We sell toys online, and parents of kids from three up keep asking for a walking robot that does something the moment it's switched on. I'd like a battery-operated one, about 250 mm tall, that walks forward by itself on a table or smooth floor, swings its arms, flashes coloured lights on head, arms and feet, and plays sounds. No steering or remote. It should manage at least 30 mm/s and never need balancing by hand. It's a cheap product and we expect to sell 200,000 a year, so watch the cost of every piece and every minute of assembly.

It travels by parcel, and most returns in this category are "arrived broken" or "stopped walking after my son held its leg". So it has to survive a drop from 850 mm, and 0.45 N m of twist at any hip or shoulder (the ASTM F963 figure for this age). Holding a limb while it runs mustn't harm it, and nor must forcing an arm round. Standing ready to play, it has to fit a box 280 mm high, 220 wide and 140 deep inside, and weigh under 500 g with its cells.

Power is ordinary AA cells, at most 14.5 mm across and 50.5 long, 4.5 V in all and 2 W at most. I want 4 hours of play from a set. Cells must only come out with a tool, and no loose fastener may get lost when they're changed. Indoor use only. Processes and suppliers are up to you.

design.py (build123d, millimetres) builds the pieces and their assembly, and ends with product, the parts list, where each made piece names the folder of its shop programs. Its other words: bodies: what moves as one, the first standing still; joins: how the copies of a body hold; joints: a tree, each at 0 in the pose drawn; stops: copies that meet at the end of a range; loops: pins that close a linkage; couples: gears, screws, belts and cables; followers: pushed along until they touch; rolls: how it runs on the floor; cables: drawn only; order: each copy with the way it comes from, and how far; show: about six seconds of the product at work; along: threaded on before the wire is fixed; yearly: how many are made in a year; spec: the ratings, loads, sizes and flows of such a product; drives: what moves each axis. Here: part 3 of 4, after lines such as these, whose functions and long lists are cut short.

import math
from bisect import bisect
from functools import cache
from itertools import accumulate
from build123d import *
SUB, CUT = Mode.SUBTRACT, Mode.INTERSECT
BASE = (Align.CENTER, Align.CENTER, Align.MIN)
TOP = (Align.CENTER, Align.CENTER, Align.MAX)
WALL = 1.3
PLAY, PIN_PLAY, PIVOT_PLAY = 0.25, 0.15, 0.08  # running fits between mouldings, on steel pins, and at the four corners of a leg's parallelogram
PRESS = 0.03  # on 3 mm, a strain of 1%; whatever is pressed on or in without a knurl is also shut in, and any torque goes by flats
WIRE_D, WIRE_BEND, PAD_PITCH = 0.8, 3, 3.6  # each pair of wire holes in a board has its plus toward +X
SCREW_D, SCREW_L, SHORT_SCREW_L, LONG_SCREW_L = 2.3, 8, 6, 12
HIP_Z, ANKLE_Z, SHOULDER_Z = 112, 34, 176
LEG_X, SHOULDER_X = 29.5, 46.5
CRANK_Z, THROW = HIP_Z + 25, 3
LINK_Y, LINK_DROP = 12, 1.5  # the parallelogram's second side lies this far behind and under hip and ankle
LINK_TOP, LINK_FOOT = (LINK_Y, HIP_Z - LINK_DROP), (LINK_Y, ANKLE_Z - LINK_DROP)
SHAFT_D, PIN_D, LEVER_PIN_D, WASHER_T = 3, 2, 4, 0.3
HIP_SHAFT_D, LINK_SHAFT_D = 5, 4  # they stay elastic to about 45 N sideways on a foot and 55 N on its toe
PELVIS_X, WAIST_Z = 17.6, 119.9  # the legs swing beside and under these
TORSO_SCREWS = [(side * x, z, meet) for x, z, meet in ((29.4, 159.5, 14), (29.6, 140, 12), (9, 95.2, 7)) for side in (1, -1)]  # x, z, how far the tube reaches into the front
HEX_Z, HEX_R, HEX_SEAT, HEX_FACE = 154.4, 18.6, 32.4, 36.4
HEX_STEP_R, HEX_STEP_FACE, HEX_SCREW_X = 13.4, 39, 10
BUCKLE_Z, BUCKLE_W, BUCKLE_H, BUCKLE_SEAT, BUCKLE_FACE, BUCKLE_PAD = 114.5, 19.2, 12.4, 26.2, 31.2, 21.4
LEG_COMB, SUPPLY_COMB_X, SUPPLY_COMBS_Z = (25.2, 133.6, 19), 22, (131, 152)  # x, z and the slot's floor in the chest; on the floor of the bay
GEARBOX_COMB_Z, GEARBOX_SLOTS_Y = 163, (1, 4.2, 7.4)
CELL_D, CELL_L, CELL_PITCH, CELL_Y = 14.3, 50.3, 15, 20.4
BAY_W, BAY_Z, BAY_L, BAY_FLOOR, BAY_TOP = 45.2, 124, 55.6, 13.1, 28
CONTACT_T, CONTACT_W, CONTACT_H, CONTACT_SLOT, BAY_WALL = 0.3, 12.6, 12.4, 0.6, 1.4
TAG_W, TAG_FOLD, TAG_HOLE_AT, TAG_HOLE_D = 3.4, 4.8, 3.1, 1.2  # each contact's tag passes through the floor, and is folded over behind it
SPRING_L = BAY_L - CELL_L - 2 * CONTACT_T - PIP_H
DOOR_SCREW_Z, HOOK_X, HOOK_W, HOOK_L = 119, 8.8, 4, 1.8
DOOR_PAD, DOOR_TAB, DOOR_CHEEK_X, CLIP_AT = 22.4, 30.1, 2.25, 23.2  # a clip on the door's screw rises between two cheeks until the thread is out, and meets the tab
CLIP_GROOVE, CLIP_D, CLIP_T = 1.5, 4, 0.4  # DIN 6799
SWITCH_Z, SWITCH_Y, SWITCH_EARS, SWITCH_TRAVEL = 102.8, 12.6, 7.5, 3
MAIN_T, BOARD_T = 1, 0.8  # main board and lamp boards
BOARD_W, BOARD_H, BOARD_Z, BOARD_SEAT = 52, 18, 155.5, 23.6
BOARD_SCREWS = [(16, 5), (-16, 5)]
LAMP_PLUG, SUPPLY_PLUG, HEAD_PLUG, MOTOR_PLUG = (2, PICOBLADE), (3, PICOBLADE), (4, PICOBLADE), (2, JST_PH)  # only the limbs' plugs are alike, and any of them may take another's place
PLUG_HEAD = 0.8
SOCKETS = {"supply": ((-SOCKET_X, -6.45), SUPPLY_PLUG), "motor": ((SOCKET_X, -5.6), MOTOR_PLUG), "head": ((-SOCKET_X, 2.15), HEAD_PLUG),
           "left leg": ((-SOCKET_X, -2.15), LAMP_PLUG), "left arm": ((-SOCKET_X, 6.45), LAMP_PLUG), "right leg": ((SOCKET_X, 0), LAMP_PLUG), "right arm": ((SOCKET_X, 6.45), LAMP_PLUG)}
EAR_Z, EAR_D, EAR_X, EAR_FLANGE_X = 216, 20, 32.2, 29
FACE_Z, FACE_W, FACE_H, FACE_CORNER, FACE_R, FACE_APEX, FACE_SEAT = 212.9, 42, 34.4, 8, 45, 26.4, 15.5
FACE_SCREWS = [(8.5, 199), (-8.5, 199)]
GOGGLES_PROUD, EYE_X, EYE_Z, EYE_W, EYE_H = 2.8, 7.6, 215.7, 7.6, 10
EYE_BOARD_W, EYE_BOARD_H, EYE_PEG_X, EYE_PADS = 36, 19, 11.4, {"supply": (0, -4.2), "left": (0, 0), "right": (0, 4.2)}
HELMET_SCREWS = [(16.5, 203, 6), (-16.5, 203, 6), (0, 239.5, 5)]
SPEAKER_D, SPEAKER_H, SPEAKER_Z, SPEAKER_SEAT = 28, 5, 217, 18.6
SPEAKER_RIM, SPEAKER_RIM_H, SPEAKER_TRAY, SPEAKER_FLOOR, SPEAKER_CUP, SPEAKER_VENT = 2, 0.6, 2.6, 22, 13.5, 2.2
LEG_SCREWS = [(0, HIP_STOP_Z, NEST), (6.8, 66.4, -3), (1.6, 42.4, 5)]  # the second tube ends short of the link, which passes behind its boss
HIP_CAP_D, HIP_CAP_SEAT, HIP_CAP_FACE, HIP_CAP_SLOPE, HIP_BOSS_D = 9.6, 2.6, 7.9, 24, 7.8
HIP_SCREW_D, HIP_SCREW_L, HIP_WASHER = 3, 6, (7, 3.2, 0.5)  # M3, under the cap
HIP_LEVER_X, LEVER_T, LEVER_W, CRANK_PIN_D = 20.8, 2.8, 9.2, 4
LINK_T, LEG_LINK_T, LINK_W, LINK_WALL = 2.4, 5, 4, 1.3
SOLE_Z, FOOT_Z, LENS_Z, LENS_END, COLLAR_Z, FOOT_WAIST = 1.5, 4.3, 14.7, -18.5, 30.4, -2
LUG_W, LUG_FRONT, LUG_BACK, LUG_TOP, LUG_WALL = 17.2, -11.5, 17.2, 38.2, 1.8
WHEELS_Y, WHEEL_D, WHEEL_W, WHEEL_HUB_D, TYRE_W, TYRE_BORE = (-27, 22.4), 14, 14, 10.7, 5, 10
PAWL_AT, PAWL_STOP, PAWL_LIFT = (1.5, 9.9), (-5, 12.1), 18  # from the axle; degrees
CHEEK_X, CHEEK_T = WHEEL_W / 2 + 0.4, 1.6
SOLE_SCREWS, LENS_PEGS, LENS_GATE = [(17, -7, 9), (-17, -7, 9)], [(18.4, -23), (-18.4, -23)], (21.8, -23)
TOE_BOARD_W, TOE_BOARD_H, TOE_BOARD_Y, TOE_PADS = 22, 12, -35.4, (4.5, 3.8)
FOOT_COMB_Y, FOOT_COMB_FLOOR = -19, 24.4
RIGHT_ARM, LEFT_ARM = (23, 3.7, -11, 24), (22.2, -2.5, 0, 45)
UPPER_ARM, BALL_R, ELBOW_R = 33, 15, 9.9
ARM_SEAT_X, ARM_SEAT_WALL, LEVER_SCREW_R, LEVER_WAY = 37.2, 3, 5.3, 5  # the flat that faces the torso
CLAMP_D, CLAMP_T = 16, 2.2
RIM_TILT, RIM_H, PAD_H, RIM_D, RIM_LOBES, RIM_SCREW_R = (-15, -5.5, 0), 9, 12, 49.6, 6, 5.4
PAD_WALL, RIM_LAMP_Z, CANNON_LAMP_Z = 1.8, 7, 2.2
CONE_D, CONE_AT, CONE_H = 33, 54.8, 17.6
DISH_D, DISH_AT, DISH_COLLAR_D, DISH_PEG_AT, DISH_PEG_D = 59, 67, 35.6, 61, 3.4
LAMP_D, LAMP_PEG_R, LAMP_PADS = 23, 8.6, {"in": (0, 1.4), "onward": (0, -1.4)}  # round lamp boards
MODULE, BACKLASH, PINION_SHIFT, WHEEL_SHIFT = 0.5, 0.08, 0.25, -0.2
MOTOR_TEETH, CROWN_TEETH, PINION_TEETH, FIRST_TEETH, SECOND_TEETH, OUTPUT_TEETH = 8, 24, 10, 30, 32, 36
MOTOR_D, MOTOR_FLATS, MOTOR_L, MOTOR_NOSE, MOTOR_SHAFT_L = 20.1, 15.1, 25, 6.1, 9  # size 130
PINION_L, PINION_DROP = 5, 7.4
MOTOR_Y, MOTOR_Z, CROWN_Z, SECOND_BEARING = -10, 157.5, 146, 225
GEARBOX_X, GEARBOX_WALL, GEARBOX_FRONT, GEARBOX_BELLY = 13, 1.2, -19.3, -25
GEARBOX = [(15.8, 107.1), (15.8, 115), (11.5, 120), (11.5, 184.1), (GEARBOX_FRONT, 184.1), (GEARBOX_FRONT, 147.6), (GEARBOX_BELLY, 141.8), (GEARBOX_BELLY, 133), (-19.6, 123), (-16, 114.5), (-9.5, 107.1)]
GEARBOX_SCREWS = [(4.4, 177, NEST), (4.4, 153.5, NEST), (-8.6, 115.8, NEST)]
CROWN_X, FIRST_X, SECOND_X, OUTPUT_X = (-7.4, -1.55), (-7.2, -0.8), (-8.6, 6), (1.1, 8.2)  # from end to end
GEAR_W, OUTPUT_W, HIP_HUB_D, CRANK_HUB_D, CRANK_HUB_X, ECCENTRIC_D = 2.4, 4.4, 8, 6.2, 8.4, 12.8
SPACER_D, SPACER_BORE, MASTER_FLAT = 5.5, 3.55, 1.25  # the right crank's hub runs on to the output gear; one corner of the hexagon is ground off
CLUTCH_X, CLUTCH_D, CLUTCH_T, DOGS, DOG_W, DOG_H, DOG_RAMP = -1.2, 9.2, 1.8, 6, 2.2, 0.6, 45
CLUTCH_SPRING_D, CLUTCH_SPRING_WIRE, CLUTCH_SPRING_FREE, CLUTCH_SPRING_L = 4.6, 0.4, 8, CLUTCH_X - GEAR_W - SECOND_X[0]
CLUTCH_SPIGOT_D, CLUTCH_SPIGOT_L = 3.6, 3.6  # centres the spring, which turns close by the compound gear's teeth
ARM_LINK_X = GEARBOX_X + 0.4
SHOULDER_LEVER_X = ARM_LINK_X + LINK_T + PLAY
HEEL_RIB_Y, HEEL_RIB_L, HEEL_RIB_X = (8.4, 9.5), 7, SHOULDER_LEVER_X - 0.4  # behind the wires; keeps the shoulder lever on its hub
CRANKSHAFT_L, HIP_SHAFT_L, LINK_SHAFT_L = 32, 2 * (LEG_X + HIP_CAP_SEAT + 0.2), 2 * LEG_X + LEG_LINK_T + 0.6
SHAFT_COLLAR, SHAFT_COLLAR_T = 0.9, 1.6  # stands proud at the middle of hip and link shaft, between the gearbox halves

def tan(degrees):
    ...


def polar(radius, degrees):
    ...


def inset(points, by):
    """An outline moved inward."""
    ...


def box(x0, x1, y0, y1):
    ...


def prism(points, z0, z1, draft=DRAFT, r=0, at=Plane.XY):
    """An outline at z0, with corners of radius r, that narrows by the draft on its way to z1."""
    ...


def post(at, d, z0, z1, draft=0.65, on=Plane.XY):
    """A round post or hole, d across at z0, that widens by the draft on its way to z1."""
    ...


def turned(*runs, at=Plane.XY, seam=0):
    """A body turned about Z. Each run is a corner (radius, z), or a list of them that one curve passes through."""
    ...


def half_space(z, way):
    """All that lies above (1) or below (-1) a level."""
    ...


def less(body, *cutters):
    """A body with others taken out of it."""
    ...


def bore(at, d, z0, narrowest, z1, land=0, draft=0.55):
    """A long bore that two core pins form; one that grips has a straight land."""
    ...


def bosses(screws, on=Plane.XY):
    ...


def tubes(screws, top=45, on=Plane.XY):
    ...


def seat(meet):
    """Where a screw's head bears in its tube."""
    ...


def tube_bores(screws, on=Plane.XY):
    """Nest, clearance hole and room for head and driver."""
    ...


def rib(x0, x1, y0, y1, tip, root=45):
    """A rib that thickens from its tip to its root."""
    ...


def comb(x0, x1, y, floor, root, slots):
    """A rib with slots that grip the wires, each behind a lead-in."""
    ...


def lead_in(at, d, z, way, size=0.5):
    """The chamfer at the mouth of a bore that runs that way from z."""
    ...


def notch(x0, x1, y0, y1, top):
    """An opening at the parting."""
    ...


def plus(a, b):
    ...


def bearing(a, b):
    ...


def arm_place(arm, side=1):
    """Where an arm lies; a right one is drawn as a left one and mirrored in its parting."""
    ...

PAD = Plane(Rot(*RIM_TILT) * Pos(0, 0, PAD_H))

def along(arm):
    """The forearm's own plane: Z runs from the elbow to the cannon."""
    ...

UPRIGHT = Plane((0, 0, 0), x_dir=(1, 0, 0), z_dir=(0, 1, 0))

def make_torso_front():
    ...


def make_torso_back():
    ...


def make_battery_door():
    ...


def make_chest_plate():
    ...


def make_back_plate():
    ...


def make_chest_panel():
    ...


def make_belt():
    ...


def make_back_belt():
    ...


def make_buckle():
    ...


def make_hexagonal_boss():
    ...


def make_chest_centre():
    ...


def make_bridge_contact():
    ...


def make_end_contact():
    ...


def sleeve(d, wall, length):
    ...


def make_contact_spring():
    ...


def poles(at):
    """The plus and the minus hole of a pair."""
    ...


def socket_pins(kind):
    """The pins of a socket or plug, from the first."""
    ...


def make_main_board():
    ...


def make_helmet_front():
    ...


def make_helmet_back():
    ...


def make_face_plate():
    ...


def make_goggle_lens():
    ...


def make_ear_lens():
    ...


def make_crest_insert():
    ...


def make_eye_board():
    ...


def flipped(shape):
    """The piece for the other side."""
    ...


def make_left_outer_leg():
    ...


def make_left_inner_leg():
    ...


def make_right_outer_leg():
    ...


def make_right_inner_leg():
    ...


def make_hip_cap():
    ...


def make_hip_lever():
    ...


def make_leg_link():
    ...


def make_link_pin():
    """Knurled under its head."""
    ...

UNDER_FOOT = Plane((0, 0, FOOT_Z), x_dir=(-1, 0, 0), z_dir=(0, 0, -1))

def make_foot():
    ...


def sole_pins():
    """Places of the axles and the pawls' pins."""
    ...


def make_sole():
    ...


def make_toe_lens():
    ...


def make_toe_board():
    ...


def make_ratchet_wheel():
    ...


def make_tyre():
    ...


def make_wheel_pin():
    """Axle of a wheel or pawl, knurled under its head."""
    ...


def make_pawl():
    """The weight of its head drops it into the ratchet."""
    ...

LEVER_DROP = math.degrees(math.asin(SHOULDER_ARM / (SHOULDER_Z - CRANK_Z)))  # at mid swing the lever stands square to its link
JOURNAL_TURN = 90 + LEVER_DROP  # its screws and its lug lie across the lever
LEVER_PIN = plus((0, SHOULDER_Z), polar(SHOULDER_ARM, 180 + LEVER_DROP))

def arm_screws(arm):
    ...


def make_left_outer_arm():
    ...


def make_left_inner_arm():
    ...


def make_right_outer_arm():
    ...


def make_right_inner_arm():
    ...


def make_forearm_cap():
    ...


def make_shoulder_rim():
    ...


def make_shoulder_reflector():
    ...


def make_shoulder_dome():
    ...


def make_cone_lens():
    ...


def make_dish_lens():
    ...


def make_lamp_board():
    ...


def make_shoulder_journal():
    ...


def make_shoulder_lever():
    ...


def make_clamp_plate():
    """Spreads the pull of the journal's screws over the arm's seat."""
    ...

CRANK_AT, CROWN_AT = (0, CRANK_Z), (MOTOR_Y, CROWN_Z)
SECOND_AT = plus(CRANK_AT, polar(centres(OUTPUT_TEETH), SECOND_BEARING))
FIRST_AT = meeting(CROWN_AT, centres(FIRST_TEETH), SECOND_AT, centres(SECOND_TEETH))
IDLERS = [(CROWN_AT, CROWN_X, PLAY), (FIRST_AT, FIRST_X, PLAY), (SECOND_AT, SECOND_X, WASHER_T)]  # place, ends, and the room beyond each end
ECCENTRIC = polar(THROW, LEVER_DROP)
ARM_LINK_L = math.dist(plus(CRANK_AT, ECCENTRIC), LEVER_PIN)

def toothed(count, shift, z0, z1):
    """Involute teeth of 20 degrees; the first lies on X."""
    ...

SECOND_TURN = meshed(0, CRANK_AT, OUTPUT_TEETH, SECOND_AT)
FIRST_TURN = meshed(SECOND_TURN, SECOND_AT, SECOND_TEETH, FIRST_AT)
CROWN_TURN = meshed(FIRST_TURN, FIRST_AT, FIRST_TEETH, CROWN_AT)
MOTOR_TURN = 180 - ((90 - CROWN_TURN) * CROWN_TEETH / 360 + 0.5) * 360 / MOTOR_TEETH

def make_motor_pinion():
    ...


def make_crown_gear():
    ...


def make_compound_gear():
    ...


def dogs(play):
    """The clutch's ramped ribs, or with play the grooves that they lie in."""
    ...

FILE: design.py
def make_clutch_wheel():
    spring_seat = CLUTCH_X - GEAR_W
    with BuildPart() as part:
        add(toothed(SECOND_TEETH, WHEEL_SHIFT, spring_seat, CLUTCH_X))
        add(dogs(0))
        add(post((0, 0), CLUTCH_SPIGOT_D, spring_seat, spring_seat - CLUTCH_SPIGOT_L, -0.6))
        chamfer(part.edges().group_by(Axis.Z)[0], 0.2)
        add(post((0, 0), PIN_D + 0.1, -20, 20, 0), mode=SUB)
    return part.part


def make_clutch_pinion():
    with BuildPart() as part:
        add(post((0, 0), CLUTCH_D, CLUTCH_X, CLUTCH_X + CLUTCH_T, 0))
        add(dogs(0.1), mode=SUB)
        add(toothed(PINION_TEETH, PINION_SHIFT, CLUTCH_X + CLUTCH_T, SECOND_X[1]))
        add(post((0, 0), PIN_D + 0.1, -20, 20, 0), mode=SUB)
    return part.part


def make_clutch_spring():
    return sleeve(CLUTCH_SPRING_D, CLUTCH_SPRING_WIRE, CLUTCH_SPRING_L)


def hexagon_bar(flats, z0, z1, way=1):
    """With one corner off, toward +X (1) or -X (-1), so that a hub goes on in one position only."""
    corner, master = flats / math.sqrt(3), MASTER_FLAT + (flats - SHAFT_D) / 2
    half = (corner - master) * tan(60)
    return prism([(way * x, way * y) for x, y in [(master, half), *(polar(corner, 60 * k) for k in range(1, 6)), (master, -half)]], z0, z1, 0)


def make_output_gear():
    start, end = OUTPUT_X
    with BuildPart() as part:
        add(toothed(OUTPUT_TEETH, WHEEL_SHIFT, start, start + OUTPUT_W))
        add(turned((3.2, start + 1.8), (6.6, start + 1.8), (6.8, end), (3, end)), mode=SUB)  # web
        add(post((0, 0), 6.2, start + 1, end, -0.6))
        add(hexagon_bar(SHAFT_D - PRESS, -1, 10), mode=SUB)
        add([lead_in((0, 0), 2.6, z, way, 0.6) for z, way in ((start, 1), (end, -1))], mode=SUB)
    return part.part


def make_crankshaft():
    with BuildPart() as part:
        add(hexagon_bar(SHAFT_D, -CRANKSHAFT_L / 2, CRANKSHAFT_L / 2))  # its master flat sets the cranks half a turn apart
    return part.part


CRANK_CHEEK = ARM_LINK_X + LINK_T + PLAY


@cache
def crank(side):
    """The right one is drawn as a left one, with a long hub that places the output gear and fits no other side."""
    cheek, pin, r, tip = CRANK_CHEEK, (0, THROW), CRANK_PIN_D / 2, HIP_LEVER_X + LEVER_T + 0.7
    start = CRANK_HUB_X if side > 0 else -OUTPUT_X[0]
    with BuildPart() as part:
        add(post((0, 0), CRANK_HUB_D, GEARBOX_X + 0.3, CRANK_HUB_X, -0.5))
        add(post(ECCENTRIC, ECCENTRIC_D, GEARBOX_X + 0.3, cheek, 0))
        add(post(ECCENTRIC, ECCENTRIC_D + 2, cheek, cheek + 1.3, 0))  # keeps the arm link on
        add(post(pin, CRANK_PIN_D + 1.2, cheek + 1.3, HIP_LEVER_X - 0.3, -1))
        add(turned((0, HIP_LEVER_X - 0.3), (r, HIP_LEVER_X - 0.3), (r, tip - 0.6), (r - 0.5, tip), (0, tip)).moved(Pos(pin)))
        add(post(pin, 1.3, cheek + 1.6, tip + 1), mode=SUB)
        if side < 0:
            add(less(post((0, 0), SPACER_D, start, CRANK_HUB_X), post((0, 0), SPACER_BORE, CRANK_HUB_X, start)))
        add(hexagon_bar(SHAFT_D - PRESS, CRANK_HUB_X - 1, CRANKSHAFT_L / 2, side), mode=SUB)
        with BuildSketch(Plane.XY.offset(cheek)) as core:
            with Locations(ECCENTRIC):
                Circle(ECCENTRIC_D / 2 - 1.3)
            Circle(CRANK_HUB_D / 2 + 0.05, mode=SUB)
            fillet([corner for corner in core.vertices() if corner.X < 2], 0.7)
        extrude(amount=GEARBOX_X - cheek, mode=SUB)
        add(lead_in((0, 0), 2.6, CRANK_HUB_X, 1, 0.44), mode=SUB)
    return part.part


def make_left_crank():
    return crank(1)


def make_right_crank():
    return flipped(crank(-1))


def make_arm_link():
    with BuildPart() as part:
        with BuildSketch():
            Circle(ECCENTRIC_D / 2 + 1.7)
            Polygon((0, 3), (0, -3), (ARM_LINK_L, -2), (ARM_LINK_L, 2), align=None)
            with Locations((ARM_LINK_L, 0)):
                Circle(LEVER_PIN_D / 2 + 1.7)
                Circle((LEVER_PIN_D + PLAY) / 2, mode=SUB)
            Circle((ECCENTRIC_D + PLAY) / 2, mode=SUB)
        extrude(amount=LINK_T)
    return part.part


def gearbox_body(wall):
    return prism(inset(GEARBOX, wall), -bool(wall), GEARBOX_X - wall, 0.6, r=3 - wall)


def motor_outline(y0, y1, play):
    """The room that the motor's can takes."""
    with BuildPart() as part:
        add(post((MOTOR_Y, 0), MOTOR_D + play, y0, y1, 0, UPRIGHT))
        add(prism(box(MOTOR_Y - MOTOR_FLATS / 2 - play, MOTOR_Y + MOTOR_FLATS / 2 + play, y0 - 1, y1 + 1), -1, 15, 0.5), mode=CUT)
    return part.part


def terminal_gap():
    return notch(MOTOR_Y - 3.4, MOTOR_Y + 3.4, MOTOR_Z + MOTOR_L - 1, 190, 8.6)


def collar_gap():
    """Room for the link shaft's collar, in the gearbox's corner."""
    r = LINK_SHAFT_D / 2 + SHAFT_COLLAR + 0.3
    return notch(LINK_Y - r, 20, 100, LINK_TOP[1] + r, SHAFT_COLLAR_T / 2 + 0.1)


LEG_SHAFTS = [((0, HIP_Z), HIP_SHAFT_D), (LINK_TOP, LINK_SHAFT_D)]


def gearbox_half(side, inside):
    """The left (1) or right (-1) half, drawn on +Z."""
    cradle = [rib(GEARBOX_FRONT, MOTOR_Y + 9.2, z, z + 1.1, 0) for z in (MOTOR_Z - 1.25, MOTOR_Z + 5, MOTOR_Z + 15)]
    hubs = [less(post(at, 4.4, side * ends[side > 0] + room, 20), post(at, PIN_D, GEAR_PIN[1] / 2 + 0.3, -10, 0.55)) for at, ends, room in IDLERS]
    hubs += [post(CRANK_AT, CRANK_HUB_D + 3, CRANK_HUB_X + 0.6, 20)] + [post(at, d + 2.7, SHAFT_COLLAR_T / 2 + 0.1, 20) for at, d in LEG_SHAFTS]
    hubs += [rib(-2.6, 2.6, GEARBOX[0][1], HIP_Z - 2, 1.2, 20), prism(box(LINK_Y - 2.6, 20, 100, LINK_TOP[1] + 2.6), 1.2, 20, -0.6)]  # tie both to the wall
    with BuildPart() as part:
        add(gearbox_body(0))
        add(post((0, HIP_Z), HIP_HUB_D + 1.6, GEARBOX_X - 0.5, PELVIS_X - WALL - 0.3, -1))
        add(post((0, HIP_Z), HIP_HUB_D, GEARBOX_X, PELVIS_X + 0.45, -0.5))  # lies in the pelvis, and spaces the leg
        add(post(LINK_TOP, LINK_SHAFT_D + 2.4, GEARBOX_X - 0.5, PELVIS_X - WALL - 0.5, -1))
        add(comb(GEARBOX_SLOTS_Y[0] - 2, GEARBOX_SLOTS_Y[-1] + 2, GEARBOX_COMB_Z, GEARBOX_X + 0.1, GEARBOX_X - 0.5, GEARBOX_SLOTS_Y))
        add(rib(*HEEL_RIB_Y, SHOULDER_Z - HEEL_RIB_L / 2, SHOULDER_Z + HEEL_RIB_L / 2, HEEL_RIB_X, GEARBOX_X - 0.5))
        add(less(gearbox_body(GEARBOX_WALL), inside + cradle + hubs), mode=SUB)
        add([less(hub, half_space(GEARBOX_X - GEARBOX_WALL, 1)) for hub in hubs[:3]])  # some reach past the parting
        add([motor_outline(MOTOR_Z, MOTOR_Z + MOTOR_L, 0.15), post((MOTOR_Y, 0), MOTOR_NOSE + 0.1, MOTOR_Z - 3, MOTOR_Z + 1, 0, UPRIGHT), terminal_gap(), collar_gap()], mode=SUB)
        add([post(CRANK_AT, CRANK_HUB_D + 0.15, 0, 20, 0)] + [bore(at, d - PRESS * d / SHAFT_D, 0, GEARBOX_X + 1.6, 20, 2.8, 0.7) for at, d in LEG_SHAFTS], mode=SUB)
    return part.part


def make_left_gearbox_half():
    return gearbox_half(1, bosses(GEARBOX_SCREWS))


def make_right_gearbox_half():
    with BuildPart() as part:
        add(gearbox_half(-1, tubes(GEARBOX_SCREWS)))
        add(tubes(GEARBOX_SCREWS, 1))
        add(tube_bores(GEARBOX_SCREWS), mode=SUB)
        mirror(about=Plane.XY, mode=Mode.REPLACE)
    return part.part


def shaft_profile(d, length, point):
    """Alike at both ends, with a collar at its middle."""
    r, end, t = d / 2, length / 2, SHAFT_COLLAR_T / 2
    half = [(r + SHAFT_COLLAR, t - 0.2), (r + SHAFT_COLLAR - 0.2, t), (r, t), (r, end - point), (r - point, end), (0, end)]
    return [(x, -z) for x, z in half[::-1]] + half

HIP_SHAFT, LINK_SHAFT = shaft_profile(HIP_SHAFT_D, HIP_SHAFT_L, 0.3), shaft_profile(LINK_SHAFT_D, LINK_SHAFT_L, 0.8)
HIP_TAP_DEEP, HIP_DRILL_D, HIP_DRILL_DEEP = HIP_SCREW_L + 0.5, 2.5, HIP_SCREW_L + 2


def make_hip_shaft():
    """Tapped at both ends."""
    r, drill = HIP_SCREW_D / 2, HIP_DRILL_D / 2
    hole = [(0, -1), (r, -1), (r, HIP_TAP_DEEP), (drill, HIP_TAP_DEEP), (drill, HIP_DRILL_DEEP), (0, HIP_DRILL_DEEP + drill / tan(59))]
    with BuildPart() as part:
        add(turned(*HIP_SHAFT))
        add([turned(*[(x, way * (HIP_SHAFT_L / 2 - z)) for x, z in hole]) for way in (1, -1)], mode=SUB)
    return part.part


def make_link_shaft():
    with BuildPart() as part:
        add(turned(*LINK_SHAFT))
    return part.part


# ---------------------------------------------------------------- Bought parts


def screw(length, d=SCREW_D, point=(0.5, 1.84), head=(4.4, 1.9)):
    """Pan-head screw with a cross recess, for plastics unless other sizes are given."""
    r, (wide, high) = d / 2, head
    with BuildPart() as part:
        add(turned((0, -length), (point[0] / 2, -length), (r, point[1] - length), (r, 0), (wide / 2, 0), [(wide / 2, 0.5 * high), (0.44 * wide, 0.8 * high), (0.31 * wide, high)], (0, high)))
        with Locations((0, 0, high)):
            Box(wide / 2, 0.5, 1, align=TOP, mode=SUB)
            Box(0.5, wide / 2, 1, align=TOP, mode=SUB)
    return part.part


def make_screw():
    return screw(SCREW_L)


def make_short_screw():
    return screw(SHORT_SCREW_L)


def make_lever_screw():
    return screw(LONG_SCREW_L)


def make_hip_screw():
    """ISO 7045."""
    return screw(HIP_SCREW_L, HIP_SCREW_D, (2.3, 0.36), (5.6, 2.4))


def make_hip_washer():
    """ISO 7089."""
    outside, hole, thick = HIP_WASHER
    return sleeve(outside, (outside - hole) / 2, thick)


def make_door_screw():
    """Captive screw: plain down to the clip's groove, and threaded beyond it."""
    with BuildPart() as part:
        add(screw(LONG_SCREW_L, point=(1.5, 0.6)))
        add(sleeve(CLIP_D, (CLIP_D - CLIP_GROOVE) / 2, CLIP_T + 0.05).moved(Pos(0, 0, CLIP_AT - DOOR_TAB - 0.025)), mode=SUB)
    return part.part


def make_door_clip():
    """DIN 6799, open toward +X."""
    with BuildPart() as part:
        add(sleeve(CLIP_D, (CLIP_D - CLIP_GROOVE) / 2, CLIP_T))
        add(prism(box(0, CLIP_D, -0.64, 0.64), -1, 1, 0), mode=SUB)
    return part.part


def socket_sizes(kind):
    count, (pitch, beyond, wide, high, off) = kind
    return (count - 1) * pitch + beyond, wide, high


def make_socket(kind):
    """Upright shrouded header, with a keyway in one wall; its pins are left out."""
    length, wide, high = socket_sizes(kind)
    with BuildPart() as part:
        Box(length, wide, high, align=BASE)
        with Locations((0, 0, high)):
            Box(length - 0.9, wide - 0.9, high - 1, align=TOP, mode=SUB)
        with Locations((0, wide / 2, high)):
            Box(1.1, 1, high - 1, align=TOP, mode=SUB)
    return part.part


def make_plug(kind):
    """Crimp housing with a key, drawn where it sits in its socket."""
    length, wide, high = socket_sizes(kind)
    with BuildPart() as part:
        with Locations((0, 0, 1)):
            Box(length - 0.88, wide - 0.88, high - 0.9, align=BASE)
        with Locations((0, wide / 2 - 0.3, 1.2)):
            Box(0.9, 0.6, high - 1.1, align=BASE)
        with Locations((0, 0, high + 0.1)):
            Box(length, wide, PLUG_HEAD - 0.1, align=BASE)
    return part.part


GEAR_PIN, ANKLE_PIN = (PIN_D, 22), (SHAFT_D, 30)  # the shells shut these in at both ends


def make_pin(d, length):
    """ISO 2338."""
    with BuildPart() as part:
        Cylinder(d / 2, length, align=BASE)
        chamfer(part.edges().filter_by(GeomType.CIRCLE), d / 10)
    return part.part


def make_washer():
    """ISO 7089 M2."""
    return sleeve(5, 1.4, WASHER_T)


def make_cell():
    """IEC LR6."""
    r = CELL_D / 2
    with BuildPart() as part:
        add(turned((0, 0), (r - 0.4, 0), (r, 0.5), (r, CELL_L - 1.7), (r - 0.4, CELL_L - 1.2), (2.55, CELL_L - 1.2), (2.55, CELL_L), (0, CELL_L)))
    return part.part


def make_lamp():
    """3 mm LED."""
    with BuildPart() as part:
        add(turned((0, 0), (1.9, 0), (1.9, 1), (1.5, 1), [(1.5, 3.66), (1.06, 4.72), (0, 5.16)]))
        with Locations((1.27, 0), (-1.27, 0)):
            Box(0.5, 0.5, 4, align=TOP)
    return part.part


MOTOR_TAG_X, MOTOR_TAG_L = 6.6, 3


def make_motor():
    with BuildPart() as part:
        for top, length, less_by in ((0, MOTOR_L - 5, 0), (5 - MOTOR_L, 5, 1)):  # can and end cap
            with BuildSketch(Plane.XY.offset(top)):
                Circle((MOTOR_D - less_by) / 2)
                Rectangle(MOTOR_D, MOTOR_FLATS - less_by, mode=CUT)
            extrude(amount=-length)
        fillet(part.faces().sort_by(Axis.Z)[-1].edges(), 0.9)
        Cylinder(MOTOR_NOSE / 2, 1.6, align=BASE)
        Cylinder(PIN_D / 2 + 0.02, 5.2, mode=SUB)
        with Locations((0, 0, -MOTOR_L)):
            Cylinder(MOTOR_NOSE / 2, 1.5, align=TOP)  # rear bearing
            with Locations((MOTOR_TAG_X, 0), (-MOTOR_TAG_X, 0)):
                Box(0.4, 2, MOTOR_TAG_L, align=TOP)
    return part.part


def make_motor_shaft():
    with BuildPart() as part:
        with Locations((0, 0, -2.5)):
            Cylinder(PIN_D / 2, MOTOR_SHAFT_L + 2.5, align=BASE)
        chamfer(part.edges().group_by(Axis.Z)[-1], 0.2)
    return part.part


SPEAKER_TAGS = [(side * SPEAKER_CUP * 0.1, -(SPEAKER_FLOOR + SPEAKER_CUP) / 4, -SPEAKER_TRAY - 1.1) for side in (1, -1)]


def make_speaker_basket():
    a, b, g = SPEAKER_D / 2 - SPEAKER_RIM - 0.8, SPEAKER_FLOOR / 2, -SPEAKER_RIM_H
    with BuildPart() as part:
        with BuildSketch(Plane.XZ):
            with BuildLine():
                Polyline((0, -SPEAKER_TRAY), (b, -SPEAKER_TRAY), (a, g), (SPEAKER_D / 2, g), (SPEAKER_D / 2, g - 0.5), (a + 0.5, g - 0.5), (b + 0.4, -SPEAKER_TRAY - 0.5), (0, -SPEAKER_TRAY - 0.5), close=True)
            make_face()
        revolve(axis=Axis.Z)
        with PolarLocations((SPEAKER_CUP + SPEAKER_FLOOR) / 4, 6):
            Cylinder(SPEAKER_VENT / 2, 100, mode=SUB)
        with Locations((0, 0, -SPEAKER_H)):
            Cylinder(SPEAKER_CUP / 2, SPEAKER_H - SPEAKER_TRAY, align=BASE)  # the magnet in its cup
        fillet(part.edges().group_by(Axis.Z)[0], 0.5)
    return part.part


def make_speaker_cone():
    a, g, c = SPEAKER_D / 2 - SPEAKER_RIM, -SPEAKER_RIM_H, SPEAKER_CUP * 0.36
    roll, low = 0.07 * SPEAKER_D, -SPEAKER_TRAY + 0.6
    with BuildPart() as part:
        with BuildSketch(Plane.XZ):  # rim, roll, cone and dome
            with BuildLine():
                for up in (0, 0.25):
                    Line((a - 0.02, g + up), (a - 0.8, g + up))
                    ThreePointArc((a - 0.8, g + up), (a - 0.8 - roll / 2, g + up + 0.1 * roll), (a - 0.8 - roll, g + up))
                    Line((a - 0.8 - roll, g + up), (c, low + up))
                    ThreePointArc((c, low + up), (c / 2, low + up + 0.19 * c), (0, low + up + 0.25 * c))
                Line((a - 0.02, g), (a - 0.02, g + 0.25))
                Line((0, low + 0.25 * c), (0, low + 0.25 * c + 0.25))
            make_face()
        revolve(axis=Axis.Z)
    return part.part


def make_speaker_gasket():
    with BuildPart() as part:
        Cylinder(SPEAKER_D / 2, SPEAKER_RIM_H, align=TOP)
        Cylinder(SPEAKER_D / 2 - SPEAKER_RIM, SPEAKER_RIM_H, align=TOP, mode=SUB)
    return part.part


def make_speaker_terminals():
    wide = (SPEAKER_FLOOR - SPEAKER_CUP) / 2 - 0.6
    with BuildPart() as part:
        with Locations((0, SPEAKER_TAGS[0][1], -SPEAKER_TRAY - 0.5)):
            Box(SPEAKER_CUP * 0.38, wide, 0.6, align=TOP)
        with Locations(*SPEAKER_TAGS):
            Cylinder(SPEAKER_CUP * 0.08, 0.2, align=TOP)  # solder
    return part.part


SWITCH_PINS, SWITCH_DEEP = (-3, 0, 3), 5


def make_switch():
    with BuildPart() as part:
        Box(2 * SWITCH_EARS + 4.6, 5.8, 0.5, align=TOP)
        Box(10.4, 5.6, SWITCH_DEEP, align=TOP)
        Box(3.2 + SWITCH_TRAVEL, 3.2, 2.5, align=TOP, mode=SUB)
        with Locations((SWITCH_EARS, 0), (-SWITCH_EARS, 0)):
            Cylinder(1.25, 2, mode=SUB)
        with Locations(*[(x, 0, -SWITCH_DEEP) for x in SWITCH_PINS]):
            Box(0.5, 1.6, 3, align=TOP)
    return part.part


def make_switch_slider():
    with BuildPart() as part:
        with Locations((0, 0, -2.45)):
            Box(3, 3, 12.5, align=BASE)
    return part.part


# ---------------------------------------------------------------- Places

FRONT = Location(Plane.XZ)
BACK = Rot(0, 0, 180) * FRONT
SIDE = Location(Plane.YZ)  # X backward, Y up, Z to the robot's left
OVER = Rot(180, 0, 0)
SIDES = {"left": 1, "right": -1}
ARMS = {1: LEFT_ARM, -1: RIGHT_ARM}


def outward(side, x, y=0, z=0, turn=0):
    """A place whose Z runs outward on that side, and whose X is turned up from straight backward."""
    return Location(Plane((side * x, y, z), x_dir=(0, *polar(1, turn)), z_dir=(side, 0, 0)))


def on_arm(side, plane):
    """Where a plane of the arm as drawn lies on the robot."""
    origin, x_dir, z_dir = (Vector(v.X, v.Y, v.Z * side) for v in (plane.origin, plane.x_dir, plane.z_dir))
    return arm_place(ARMS[side], side) * Location(Plane(origin, x_dir=x_dir, z_dir=z_dir))


def on_leg(side):
    return Pos(side * LEG_X, 0, 0) * SIDE


def on_foot(side):
    return Pos(side * LEG_X, 0, 0)


def pin_place(pin, x, y, z):
    return Pos(x - pin[1] / 2, y, z) * SIDE


def lens_place(side):
    return on_arm(side, along(ARMS[side]).offset(DISH_AT if side > 0 else CONE_AT))


def cannon_board_place(side):
    return lens_place(side) * Pos(0, 0, CANNON_LAMP_Z - BOARD_T)


def shoulder_board_place(side):
    return on_arm(side, PAD) * Pos(0, 0, RIM_LAMP_Z)


def toe_board_place(side):
    return on_foot(side) * Pos(0, TOE_BOARD_Y - 0.025, FOOT_Z + TOE_BOARD_H / 2) * FRONT


def ear_place(side):
    return outward(side, EAR_FLANGE_X, 0, EAR_Z, 90)


def arm_link_place(side):
    start = plus(CRANK_AT, polar(side * THROW, LEVER_DROP))
    return outward(side, ARM_LINK_X, *start, bearing(start, LEVER_PIN))


def clamp_place(side):
    return outward(side, ARM_SEAT_X + ARM_SEAT_WALL, 0, SHOULDER_Z, JOURNAL_TURN)


def contact_place(x, upper):
    return BACK * Pos(x, BAY_Z + BAY_L * upper, BAY_FLOOR) * Rot(90, 0, 0) * Rot(0, 0 if upper else 180, 0)


def in_bay(x, up, start):
    """Along a cell, from its minus end."""
    return BACK * Pos(x, BAY_Z + (start if up else BAY_L - start), CELL_Y) * Rot(-90 if up else 90, 0, 0)


CELLS = [(-CELL_PITCH, True), (0, False), (CELL_PITCH, True)]
MAIN_BOARD = Pos(0, -BOARD_SEAT, BOARD_Z) * BACK
EYE_BOARD = FRONT * Pos(0, EYE_Z, FACE_SEAT)
MOTOR = Pos(0, MOTOR_Y, MOTOR_Z) * OVER
SWITCH = BACK * Pos(0, SWITCH_Z, SWITCH_Y)
SPEAKER = BACK * Pos(0, SPEAKER_Z, SPEAKER_SEAT)
SOCKET_AT = {name: MAIN_BOARD * Pos(*at, MAIN_T) for name, (at, kind) in SOCKETS.items()}
LIMB_SOCKETS = [name for name, (at, kind) in SOCKETS.items() if kind == LAMP_PLUG]

if __name__ == "__main__":
    long_screw, short_screw, cell, lamp = make_screw(), make_short_screw(), make_cell(), make_lamp()
    gear_pin, ankle_pin, washer = make_pin(*GEAR_PIN), make_pin(*ANKLE_PIN), make_washer()
    ear_lens, bridge, end_contact, spring = make_ear_lens(), make_bridge_contact(), make_end_contact(), make_contact_spring()
    hip_cap, hip_lever, leg_link, foot_upper, sole, toe_lens = make_hip_cap(), make_hip_lever(), make_leg_link(), make_foot(), make_sole(), make_toe_lens()
    toe_board, wheel, tyre, pawl, wheel_pin = make_toe_board(), make_ratchet_wheel(), make_tyre(), make_pawl(), make_wheel_pin()
    rim, reflector, dome, lamp_board = make_shoulder_rim(), make_shoulder_reflector(), make_shoulder_dome(), make_lamp_board()
    journal, shoulder_lever, clamp_plate, arm_link = make_shoulder_journal(), make_shoulder_lever(), make_clamp_plate(), make_arm_link()
    lever_screw, hip_screw, hip_washer, link_pin = make_lever_screw(), make_hip_screw(), make_hip_washer(), make_link_pin()
    lamp_socket, lamp_plug = make_socket(LAMP_PLUG), make_plug(LAMP_PLUG)
    both = (1, -1)
    axles = [(side * LEG_X, y, WHEEL_D / 2) for side in both for y in WHEELS_Y]
    assembly = Compound(children=[
        FRONT * make_torso_front(),  # Torso front-1
        BACK * make_torso_back(),  # Torso back-1
        FRONT * make_chest_plate(),  # Chest plate-1
        BACK * make_back_plate(),  # Back plate-1
        FRONT * make_chest_panel(),  # Chest panel-1
        FRONT * make_hexagonal_boss(),  # Hexagonal boss-1
        FRONT * Pos(0, HEX_Z, HEX_SEAT) * make_chest_centre(),  # Chest centre-1
        FRONT * make_belt(),  # Pelvis trim-1
        BACK * make_back_belt(),  # Back pelvis trim-1
        FRONT * make_buckle(),  # Buckle-1
        BACK * make_battery_door(),  # Battery door-1
        *[BACK * Pos(x, z, seat(meet)) * long_screw for x, z, meet in TORSO_SCREWS],  # Torso screw
        *[FRONT * Pos(side * HEX_SCREW_X, HEX_Z, HEX_SEAT - WALL) * OVER * short_screw for side in both],  # Chest screw
        FRONT * Pos(0, BUCKLE_Z, BUCKLE_PAD) * OVER * long_screw,  # Buckle screw-1
        BACK * Pos(0, DOOR_SCREW_Z, DOOR_TAB) * make_door_screw(),  # Door screw-1
        BACK * Pos(0, DOOR_SCREW_Z, CLIP_AT) * Rot(0, 0, 90) * make_door_clip(),  # Door screw clip-1
        contact_place(CELL_PITCH / 2, False) * bridge,  # Bridge contact-1
        contact_place(-CELL_PITCH / 2, True) * bridge,  # Bridge contact-2
        contact_place(-CELL_PITCH, False) * end_contact,  # End contact-1
        contact_place(CELL_PITCH, True) * end_contact,  # End contact-2
        *[in_bay(x, up, CONTACT_T) * spring for x, up in CELLS],  # Contact spring
        *[in_bay(x, up, CONTACT_T + SPRING_L) * cell for x, up in CELLS],  # Cell
        SWITCH * make_switch(),  # Slide switch-1
        SWITCH * Pos(SWITCH_TRAVEL / 2, 0, 0) * make_switch_slider(),  # Switch slider-1
        *[SWITCH * Pos(side * SWITCH_EARS, 0, -0.5) * OVER * short_screw for side in both],  # Switch screw
        MAIN_BOARD * make_main_board(),  # Main board-1
        *[MAIN_BOARD * Pos(x, y, MAIN_T) * short_screw for x, y in BOARD_SCREWS],  # Board screw
        SOCKET_AT["supply"] * make_socket(SUPPLY_PLUG),  # Supply socket-1
        SOCKET_AT["supply"] * make_plug(SUPPLY_PLUG),  # Supply plug-1
        SOCKET_AT["motor"] * make_socket(MOTOR_PLUG),  # Motor socket-1
        SOCKET_AT["motor"] * make_plug(MOTOR_PLUG),  # Motor plug-1
        SOCKET_AT["head"] * make_socket(HEAD_PLUG),  # Head socket-1
        SOCKET_AT["head"] * make_plug(HEAD_PLUG),  # Head plug-1
        *[SOCKET_AT[name] * lamp_socket for name in LIMB_SOCKETS],  # Limb socket
        *[SOCKET_AT[name] * lamp_plug for name in LIMB_SOCKETS],  # Limb plug

        FRONT * make_helmet_front(),  # Helmet front-1
        BACK * make_helmet_back(),  # Helmet back-1
        FRONT * make_face_plate(),  # Face plate-1
        FRONT * make_goggle_lens(),  # Goggle lens-1
        FRONT * make_crest_insert(),  # Crest insert-1
        EYE_BOARD * make_eye_board(),  # Eye lamp board-1
        *[ear_place(side) * ear_lens for side in both],  # Ear lens
        *[ear_place(side) * Pos(0, 0, -3) * lamp for side in both],  # Ear LED
        SPEAKER * make_speaker_basket(),  # Speaker basket-1
        SPEAKER * make_speaker_cone(),  # Speaker cone-1
        SPEAKER * make_speaker_gasket(),  # Speaker gasket-1
        SPEAKER * make_speaker_terminals(),  # Speaker terminals-1
        *[FRONT * Pos(x, z, FACE_SEAT - WALL) * OVER * short_screw for x, z in FACE_SCREWS],  # Face screw
        *[BACK * Pos(x, z, seat(meet)) * long_screw for x, z, meet in HELMET_SCREWS],  # Helmet screw

        SIDE * make_left_gearbox_half(),  # Left gearbox half-1
        SIDE * make_right_gearbox_half(),  # Right gearbox half-1
        *[outward(-1, seat(meet), y, z) * long_screw for y, z, meet in GEARBOX_SCREWS],  # Gearbox screw
        MOTOR * make_motor(),  # Motor-1
        MOTOR * make_motor_shaft(),  # Motor shaft-1
        Pos(0, MOTOR_Y, MOTOR_Z - PINION_DROP) * Rot(0, 0, MOTOR_TURN) * make_motor_pinion(),  # Motor pinion-1
        outward(1, 0, *CROWN_AT, CROWN_TURN) * make_crown_gear(),  # Crown gear-1
        outward(1, 0, *FIRST_AT, FIRST_TURN) * make_compound_gear(),  # Compound gear-1
        outward(1, 0, *SECOND_AT, SECOND_TURN) * make_clutch_wheel(),  # Clutch wheel-1
        outward(1, 0, *SECOND_AT, SECOND_TURN) * make_clutch_pinion(),  # Clutch pinion-1
        outward(1, SECOND_X[0], *SECOND_AT) * make_clutch_spring(),  # Clutch spring-1
        *[outward(1, x, *SECOND_AT) * washer for x in (SECOND_X[0] - WASHER_T, SECOND_X[1])],  # Clutch washer
        outward(1, 0, *CRANK_AT) * make_output_gear(),  # Output gear-1
        *[pin_place(GEAR_PIN, 0, *at) * gear_pin for at, *_ in IDLERS],  # Gear pin
        outward(1, 0, *CRANK_AT) * make_crankshaft(),  # Crankshaft-1
        outward(1, 0, *CRANK_AT) * make_left_crank(),  # Left crank-1
        outward(1, 0, *CRANK_AT, 180) * make_right_crank(),  # Right crank-1
        outward(1, 0, 0, HIP_Z) * make_hip_shaft(),  # Hip shaft-1
        outward(1, 0, *LINK_TOP) * make_link_shaft(),  # Link shaft-1
        *[outward(side, HIP_SHAFT_L / 2, 0, HIP_Z) * hip_washer for side in both],  # Hip washer
        *[outward(side, HIP_SHAFT_L / 2 + HIP_WASHER[2], 0, HIP_Z) * hip_screw for side in both],  # Hip screw

        on_leg(1) * make_left_outer_leg(),  # Left outer leg-1
        on_leg(1) * make_left_inner_leg(),  # Left inner leg-1
        on_leg(-1) * make_right_outer_leg(),  # Right outer leg-1
        on_leg(-1) * make_right_inner_leg(),  # Right inner leg-1
        *[on_foot(side) * outward(-side, seat(meet), y, z) * long_screw for side in both for y, z, meet in LEG_SCREWS],  # Leg screw
        *[outward(side, LEG_X + HIP_CAP_SEAT, 0, HIP_Z, 90 - 90 * side) * hip_cap for side in both],  # Hip cap
        *[outward(side, HIP_LEVER_X + LEVER_T / 2, 0, HIP_Z, 90 - 90 * side) * hip_lever for side in both],  # Hip lever
        *[on_leg(side) * Pos(LINK_TOP) * leg_link for side in both],  # Leg link
        *[pin_place(ANKLE_PIN, side * LEG_X, 0, ANKLE_Z) * ankle_pin for side in both],  # Ankle pin
        *[outward(side, LEG_X + LUG_W / 2, *LINK_FOOT) * link_pin for side in both],  # Link pin
        *[on_foot(side) * foot_upper for side in both],  # Foot
        *[on_foot(side) * sole for side in both],  # Sole
        *[on_foot(side) * toe_lens for side in both],  # Toe lens
        toe_board_place(1) * toe_board,  # Left toe lamp board-1
        toe_board_place(-1) * toe_board,  # Right toe lamp board-1
        *[on_foot(side) * Location(UNDER_FOOT) * Pos(x, y, seat(meet)) * long_screw for side in both for x, y, meet in SOLE_SCREWS],  # Sole screw
        *[Pos(at) * SIDE * wheel for at in axles],  # Ratchet wheel
        *[Pos(at) * outward(way, WHEEL_W / 2 - TYRE_W) * tyre for at in axles for way in both],  # Tyre
        *[Pos(at) * Pos(0, *PAWL_AT) * SIDE * pawl for at in axles],  # Pawl
        *[on_foot(side) * outward(1, CHEEK_X + CHEEK_T, *at) * wheel_pin for side in both for at in sole_pins()],  # Wheel pin

        arm_place(LEFT_ARM) * make_left_outer_arm(),  # Left outer arm-1
        arm_place(LEFT_ARM) * make_left_inner_arm(),  # Left inner arm-1
        arm_place(RIGHT_ARM, -1) * make_right_outer_arm(),  # Right outer arm-1
        arm_place(RIGHT_ARM, -1) * make_right_inner_arm(),  # Right inner arm-1
        *[on_arm(side, Plane((x, y, -seat(meet)), x_dir=(1, 0, 0), z_dir=(0, 0, -1))) * long_screw for side in both for x, y, meet in arm_screws(ARMS[side])],  # Arm screw
        *[outward(side, SHOULDER_LEVER_X, 0, SHOULDER_Z, JOURNAL_TURN) * journal for side in both],  # Shoulder journal
        *[outward(side, SHOULDER_LEVER_X, 0, SHOULDER_Z, 180 + LEVER_DROP) * shoulder_lever for side in both],  # Shoulder lever
        *[clamp_place(side) * clamp_plate for side in both],  # Clamp plate
        *[clamp_place(side) * Pos(way * LEVER_SCREW_R, 0, CLAMP_T) * lever_screw for side in both for way in both],  # Lever screw
        *[arm_link_place(side) * arm_link for side in both],  # Arm link
        *[on_arm(side, PAD) * rim for side in both],  # Shoulder rim
        *[on_arm(side, PAD) * Pos(way * RIM_SCREW_R, 0, -PAD_WALL) * OVER * long_screw for side in both for way in both],  # Rim screw
        *[on_arm(side, PAD) * Pos(0, 0, WALL) * reflector for side in both],  # Shoulder reflector
        *[on_arm(side, PAD) * Pos(0, 0, WALL) * dome for side in both],  # Shoulder dome
        shoulder_board_place(1) * lamp_board,  # Red lamp board-1
        cannon_board_place(-1) * lamp_board,  # Red lamp board-2
        shoulder_board_place(-1) * lamp_board,  # Green lamp board-1
        cannon_board_place(1) * lamp_board,  # Blue lamp board-1
        lens_place(1) * make_dish_lens(),  # Dish lens-1
        lens_place(-1) * make_cone_lens(),  # Cone lens-1
        arm_place(RIGHT_ARM, -1) * make_forearm_cap(),  # Forearm cap-1
    ])

# ---------------------------------------------------------------- Wiring

SIDEWAYS = Vector(0.32, 0.32, 0.32)  # the two wires of a pair lie this far to either side of its way


def spot(place, *at):
    return (place * Pos(*at)).position


def on(body, *places, apart=SIDEWAYS):
    return [(body, Vector(at), apart) for at in places]


def in_slot(body, floor, up, run, reach=2.2):
    """The way of a pair through a comb: one wire lies on the slot's floor, and the other on that one."""
    middle = Vector(floor) + Vector(up) * (WIRE_D + 0.06)
    return on(body, middle - Vector(run) * reach, middle + Vector(run) * reach, apart=Vector(*map(abs, up)) * (WIRE_D / 2 + 0.01))


def wire(colour, corners):
    """A wire along corners (body, place), bent round each."""
    corners = [corner[:2] for corner in corners]
    legs = [b - a for (_, a), (_, b) in zip(corners, corners[1:])]
    share = [0.9] + [0.48] * (len(legs) - 2) + [0.9]
    through = [(*corners[0], legs[0])]
    for k, (body, at) in enumerate(corners[1:-1]):
        before, after = legs[k], legs[k + 1]
        cut = min(share[k] * before.length, share[k + 1] * after.length, max(2, WIRE_BEND * 1.3 * tan(before.get_angle(after) / 2)))
        through += [(body, at - before.normalized() * cut, before), (body, at + after.normalized() * cut, after)]
    through.append((*corners[-1], legs[-1]))
    return {"d": WIRE_D, "finish": colour + " plastic", "through": [[body, [round(v, 2) for v in at], [round(v, 3) for v in way.normalized()]] for body, at, way in through]}


def tails(body, place, terminals, length):
    """Each terminal, and a place straight out from it."""
    return [on(body, spot(place, *at), spot(place * Pos(0, 0, length), *at)) for at in terminals]


def from_board(body, place, at, length):
    """The ends of a pair at a board's top (length over 0) or underside."""
    return tails(body, place, [(*hole, BOARD_T * (length > 0)) for hole in poles(at)], length)


def pair(colour, starts, way, ends):
    """A red plus and a coloured minus."""
    return [wire(shade, start + [(body, at + apart * side) for body, at, apart in way] + end[::-1]) for shade, side, start, end in zip(("red", colour), (-1, 1), starts, ends)]


def from_plug(name, length):
    """The ends of a lead's wires in its plug."""
    kind = SOCKETS[name][1]
    return tails("body", SOCKET_AT[name], [(*pin, socket_sizes(kind)[2] + PLUG_HEAD) for pin in socket_pins(kind)], length)


def up_gearbox(side, slot):
    """From the plugs, behind the arm link, up through the comb on the gearbox's side."""
    y = GEARBOX_SLOTS_Y[slot]
    return on("body", (side * 20.6, y - 1, 157.6 - 0.8 * slot)) + in_slot("body", (side * (GEARBOX_X + 0.1), y, GEARBOX_COMB_Z), (side, 0, 0), (0, 0, 1), 4)


def supply_wires():
    """Combs hold them on the bay's floor. A loop in the chest's side lets the plug go in while the back still stands off."""
    floor, (low, high), x = BAY_FLOOR - BAY_WALL - 0.1, SUPPLY_COMBS_Z, SUPPLY_COMB_X
    plus_tag, minus_tag = (on("body", spot(contact_place(CELL_PITCH * way, way > 0), 0, -BAY_WALL - CONTACT_T, TAG_HOLE_AT + 0.9)) for way in (1, -1))
    common, live = tails("body", SWITCH, [(pin, 0, -SWITCH_DEEP - 3) for pin in SWITCH_PINS[1:]], -4)

    def round_gearbox(side):
        return on("body", *[(side * u, y, z) for u, y, z in ((12.4, 1.4, SWITCH_Z), (12, 15.4, 104.6), (6.4, 18, 109), (6.4, 17.6, 119.4), (14.6, 14.8, 120.4), (14.8, 9, 121.8), (x, 10.4, 123.4))])

    down = on("body", (-CELL_PITCH, 10.9, 170), (-CELL_PITCH, 10.9, 162), (-x, floor - 0.45, high + 4), (-x, floor - 0.45, low - 2.6))
    up = in_slot("body", (x, floor, low), (0, -1, 0), (0, 0, 1))[:1] + in_slot("body", (x, floor, high), (0, -1, 0), (0, 0, 1), 4.6)[1:]
    loop = on("body", (25.6, 3, 154), (35.4, 7, 152), (35.4, -9, 151), (28.4, -9, 150.6), (29, 3, 149), (35, 2, 146.6), (33, -6, 146.2), (24, -6, 147.8))
    return [wire("red", plus_tag + down + round_gearbox(-1)[::-1] + live[::-1])] + pair("black", [common + round_gearbox(1), minus_tag + on("body", (18.6, 10.2, 126.6))], up + loop, from_plug("supply", 5)[:2])


def head_wires():
    def to_neck(slot, x, y):
        return up_gearbox(1, slot) + on("body", (14.5, GEARBOX_SLOTS_Y[slot], 186.6), apart=Vector(0.4, 0, 0.4)) + on("body", (x, y, 186.6), (x, y, 197))

    plug = from_plug("head", 5)
    wires = pair("white", plug[:2], to_neck(2, 4, 3), tails("body", SPEAKER, SPEAKER_TAGS, -6))
    wires += pair("black", plug[2:], to_neck(1, 4, -2.5), from_board("body", EYE_BOARD, EYE_PADS["supply"], -7))
    for name, side in SIDES.items():
        wires += pair("black", from_board("body", EYE_BOARD, EYE_PADS[name], -9), [], tails("body", ear_place(side), [(way * 1.27, 0, -7) for way in (1, -1)], -6))
    return wires


def motor_wires():
    top = MOTOR_Z + MOTOR_L + 2.7
    ends = [on("body", (x, MOTOR_Y + 1, top), (x, MOTOR_Y + 6, top + 0.6)) for x in (-MOTOR_TAG_X, MOTOR_TAG_X)]
    return pair("blue", from_plug("motor", 5), up_gearbox(-1, 1) + on("body", (-14.5, GEARBOX_SLOTS_Y[1], 186.8), apart=Vector(0.4, 0, -0.4)), ends)


def arm_wires(name, side):
    body, pad, limb = f"{name} arm", on_arm(side, PAD), arm_place(ARMS[side], side)
    coming, going = ([on(body, spot(shoulder_board_place(side), *hole, 0), spot(pad, hole[0] / 4, hole[1] / 3, WALL), spot(pad, hole[0] / 4, hole[1] / 3, -7)) for hole in poles(at)]
                     for at in list(LAMP_PADS.values())[::side])
    way = up_gearbox(side, 0) + on("body", (side * 14, 0, SHOULDER_Z)) + on(body, (side * 45, 0, SHOULDER_Z))
    down = on(body, spot(limb, 5.8, -7, 0), spot(limb, 5.8, -18, 0), spot(limb, 0, -UPPER_ARM, 0))
    return pair("green", from_plug(body, 6), way, coming) + pair("green", going, down, from_board(body, cannon_board_place(side), LAMP_PADS["in"], -14))


def leg_wires(name, side):
    x, (comb_x, comb_z, comb_floor), flat = side * LEG_X, LEG_COMB, Vector(WIRE_D / 2 + 0.01, 0, 0)
    way = on("body", (side * 25, -11.6, 145.4)) + in_slot("body", (side * comb_x, -comb_floor, comb_z), (0, 1, 0), (0, 0, -1), 4) + on("body", (side * comb_x, -3.6, 125), apart=flat)
    way += on(f"{name} leg", (side * comb_x, -3.9, 117.2), (side * comb_x, -7.4, 112.6), (x, -8, 96), (x, -7, 44), apart=flat)
    way += on(f"{name} foot", (x + TOE_PADS[0], -6.4, FOOT_COMB_FLOOR - 1)) + in_slot(f"{name} foot", (x + TOE_PADS[0], FOOT_COMB_Y, FOOT_COMB_FLOOR), (0, 0, -1), (0, -1, 0), 3.4)
    way += on(f"{name} foot", (x + TOE_PADS[0], -29, 20.6))
    return pair("yellow", from_plug(f"{name} leg", 6), way, from_board(f"{name} foot", toe_board_place(side), TOE_PADS, -3.6))


# One rail: three AA cells, 4.5 V, 0.45 A at most in use, through the slide switch and the main board's 0.5 A resettable fuse. The switch is the stop.
# Every lead ends in a keyed plug on the main board, 1 A a pin (2 A at the motor), that is pushed in from behind before the back goes on.
#   supply         0.85 A at the start    3-pin plug                       red and black
#   motor          0.2 A, 0.6 A starting  MOSFET Q2 with flyback diode     red and blue
#   loudspeaker    0.15 A peak            transistor Q5 through 20 ohm     red and white, in the head's 4-pin plug
#   left lamps     12 LEDs of 8 mA        transistor Q4                    red and green to shoulder and on to cannon, red and yellow to toe, red and black to the eyes and on to each ear
#   right lamps    8 LEDs of 8 mA         transistor Q3                    red and green to shoulder and on to cannon, red and yellow to toe
cables = supply_wires() + motor_wires() + head_wires() + [lead for name, side in SIDES.items() for lead in arm_wires(name, side) + leg_wires(name, side)]

# ---------------------------------------------------------------- The product

WHITE, GREY, BLUE, BLACK, NATURAL = "white plastic", "#8b8b88 plastic", "#3f6598 plastic", "black plastic", "#efe9d8 plastic"
CLEAR, RED = "#9a9da0 clear", "#e01c08 clear"
X, BACKWARD, UP = Vector(1, 0, 0), Vector(0, 1, 0), Vector(0, 0, 1)


def made(material, finish, *names):
    return {name: {"folder": name.lower().replace(" ", "_"), "material": material, "finish": finish} for name in names}


def bought(what, *names):
    return {name: {"bought": what} for name in names}


def copies(name, count, side=1):
    """The copies of a piece that belong to one side; the left ones come first."""
    return [f"{name}-{k + 1 + count * (side < 0)}" for k in range(count)]


def way_of(place):
    return Plane(place).z_dir


def put(names, way=None, travel=30):
    names = [names] if isinstance(names, str) else names
    return {"put": names} if way is None else {"put": names, "from": [round(v, 5) for v in way], "travel": travel}


def group(name, *steps):
    return {"group": name, "steps": list(steps)}


def hinge(name, on, moves, at, axis=(1, 0, 0), **more):
    return {"name": name, "type": "hinge", "on": on, "moves": moves, "at": list(at), "axis": list(axis), **more}


MOTOR_NAME = "small brushed DC motor 130, 6 V, 12500 rpm, knurled shaft"
SPEAKER_NAME = "small loudspeaker 28 x 5, 8 ohm, 0.5 W"
SWITCH_NAME = "slide switch SPDT with screw ears, 1 A 30 V, 3 mm travel"

CONNECTORS = {"Supply": ("PicoBlade 1.25 mm, 3 pins, 1 A,", 0.08), "Head": ("PicoBlade 1.25 mm, 4 pins, 1 A,", 0.1), "Limb": ("PicoBlade 1.25 mm, 2 pins, 1 A,", 0.06), "Motor": ("JST PH 2 mm, 2 pins, 2 A,", 0.14)}
MATED = [(f"{name} socket-{k}", f"{name} plug-{k}") for name in CONNECTORS for k in range(1, (len(LIMB_SOCKETS) if name == "Limb" else 1) + 1)]
pieces = {
    **made("ABS", WHITE, "Torso front", "Torso back", "Hexagonal boss", "Battery door", "Helmet front", "Helmet back", "Left outer leg", "Left inner leg", "Right outer leg", "Right inner leg",
           "Foot", "Sole", "Left outer arm", "Left inner arm", "Right outer arm", "Right inner arm"),
    **made("ABS", GREY, "Chest plate", "Back plate", "Pelvis trim", "Back pelvis trim", "Face plate"),
    **made("ABS", BLUE, "Chest panel", "Chest centre", "Buckle", "Crest insert", "Shoulder rim", "Forearm cap"),
    **made("ABS", "#66707e plastic", "Hip cap"),
    **made("ABS", "chrome", "Shoulder reflector"),
    **made("ABS", BLACK, "Left gearbox half", "Right gearbox half"),
    **made("ABS", CLEAR, "Shoulder dome", "Cone lens", "Dish lens", "Toe lens"),  # ABS stands for its clear grade, MABS
    **made("PS", RED, "Goggle lens", "Ear lens"),
    **made("acetal (POM)", NATURAL, "Motor pinion", "Crown gear", "Compound gear", "Clutch wheel", "Clutch pinion", "Output gear", "Left crank", "Right crank",
           "Hip lever", "Leg link", "Arm link", "Shoulder journal", "Shoulder lever", "Clamp plate", "Ratchet wheel", "Pawl"),
    **made("rubber NR", "black rubber", "Tyre"),
    **made("steel C45", "zinc steel", "Crankshaft"),
    **made("cold-heading steel C10C", "zinc steel", "Hip shaft", "Link shaft", "Link pin", "Wheel pin"),
    **{name: entry | {"set": True} for name, entry in made("brass C260", "nickel", "Bridge contact", "End contact").items()},
    **made("spring steel", "nickel", "Contact spring"),
    **made("spring steel", "steel", "Clutch spring"),
    **made("FR4", "green", "Main board"),
    **made("FR4", "red", "Eye lamp board"),
    **made("FR4", "white", "Red lamp board", "Green lamp board", "Blue lamp board", "Left toe lamp board", "Right toe lamp board"),
    **bought(f"TAPPING {SCREW_D}x{SCREW_L}", "Torso screw", "Buckle screw", "Helmet screw", "Gearbox screw", "Leg screw", "Sole screw", "Arm screw", "Rim screw"),
    **bought(f"TAPPING {SCREW_D}x{LONG_SCREW_L}", "Lever screw"),
    **bought(f"ISO7045 M{HIP_SCREW_D}x{HIP_SCREW_L}", "Hip screw"),
    **bought(f"ISO7089 M{HIP_SCREW_D}", "Hip washer"),
    "Door screw": {"bought": f"captive pan-head screw for plastics {SCREW_D} x {LONG_SCREW_L}, grooved for a retaining clip", "material": "steel", "finish": "zinc steel", "grams": 0.55,
                   "threads": [{"male": True, "d": SCREW_D, "pitch": -1, "from": [0, 0, CLIP_AT - DOOR_TAB], "to": [0, 0, -LONG_SCREW_L]}]},
    **bought(f"DIN6799 {CLIP_GROOVE}", "Door screw clip"),
    **{f"{name} {part}": {"bought": f"{series} {what}", "material": "nylon", "finish": NATURAL, "grams": grams * share}
       for name, (series, grams) in CONNECTORS.items() for part, what, share in (("socket", "upright board socket", 1), ("plug", "crimp plug", 0.5))},
    **bought(f"TAPPING {SCREW_D}x{SHORT_SCREW_L}", "Chest screw", "Switch screw", "Board screw", "Face screw"),
    **{name: {"bought": "ISO2338 {}x{}".format(*pin)} for name, pin in {"Gear pin": GEAR_PIN, "Ankle pin": ANKLE_PIN}.items()},
    "Cell": {"bought": "CELL AA", "grams": 23},
    **bought("ISO7089 M2", "Clutch washer"),
    "Ear LED": {"bought": "LED 3", "finish": RED},
    "Motor": {"bought": MOTOR_NAME, "material": "steel", "finish": "zinc steel", "grams": 16.6},
    "Motor shaft": {"bought": MOTOR_NAME, "material": "steel", "finish": "steel", "grams": 0.27},
    "Speaker basket": {"bought": SPEAKER_NAME, "material": "zinc steel", "finish": "zinc steel", "grams": 5.2},
    "Speaker cone": {"bought": SPEAKER_NAME, "material": "paper or polyester film", "finish": "black", "grams": 0.16, "flexible": True},
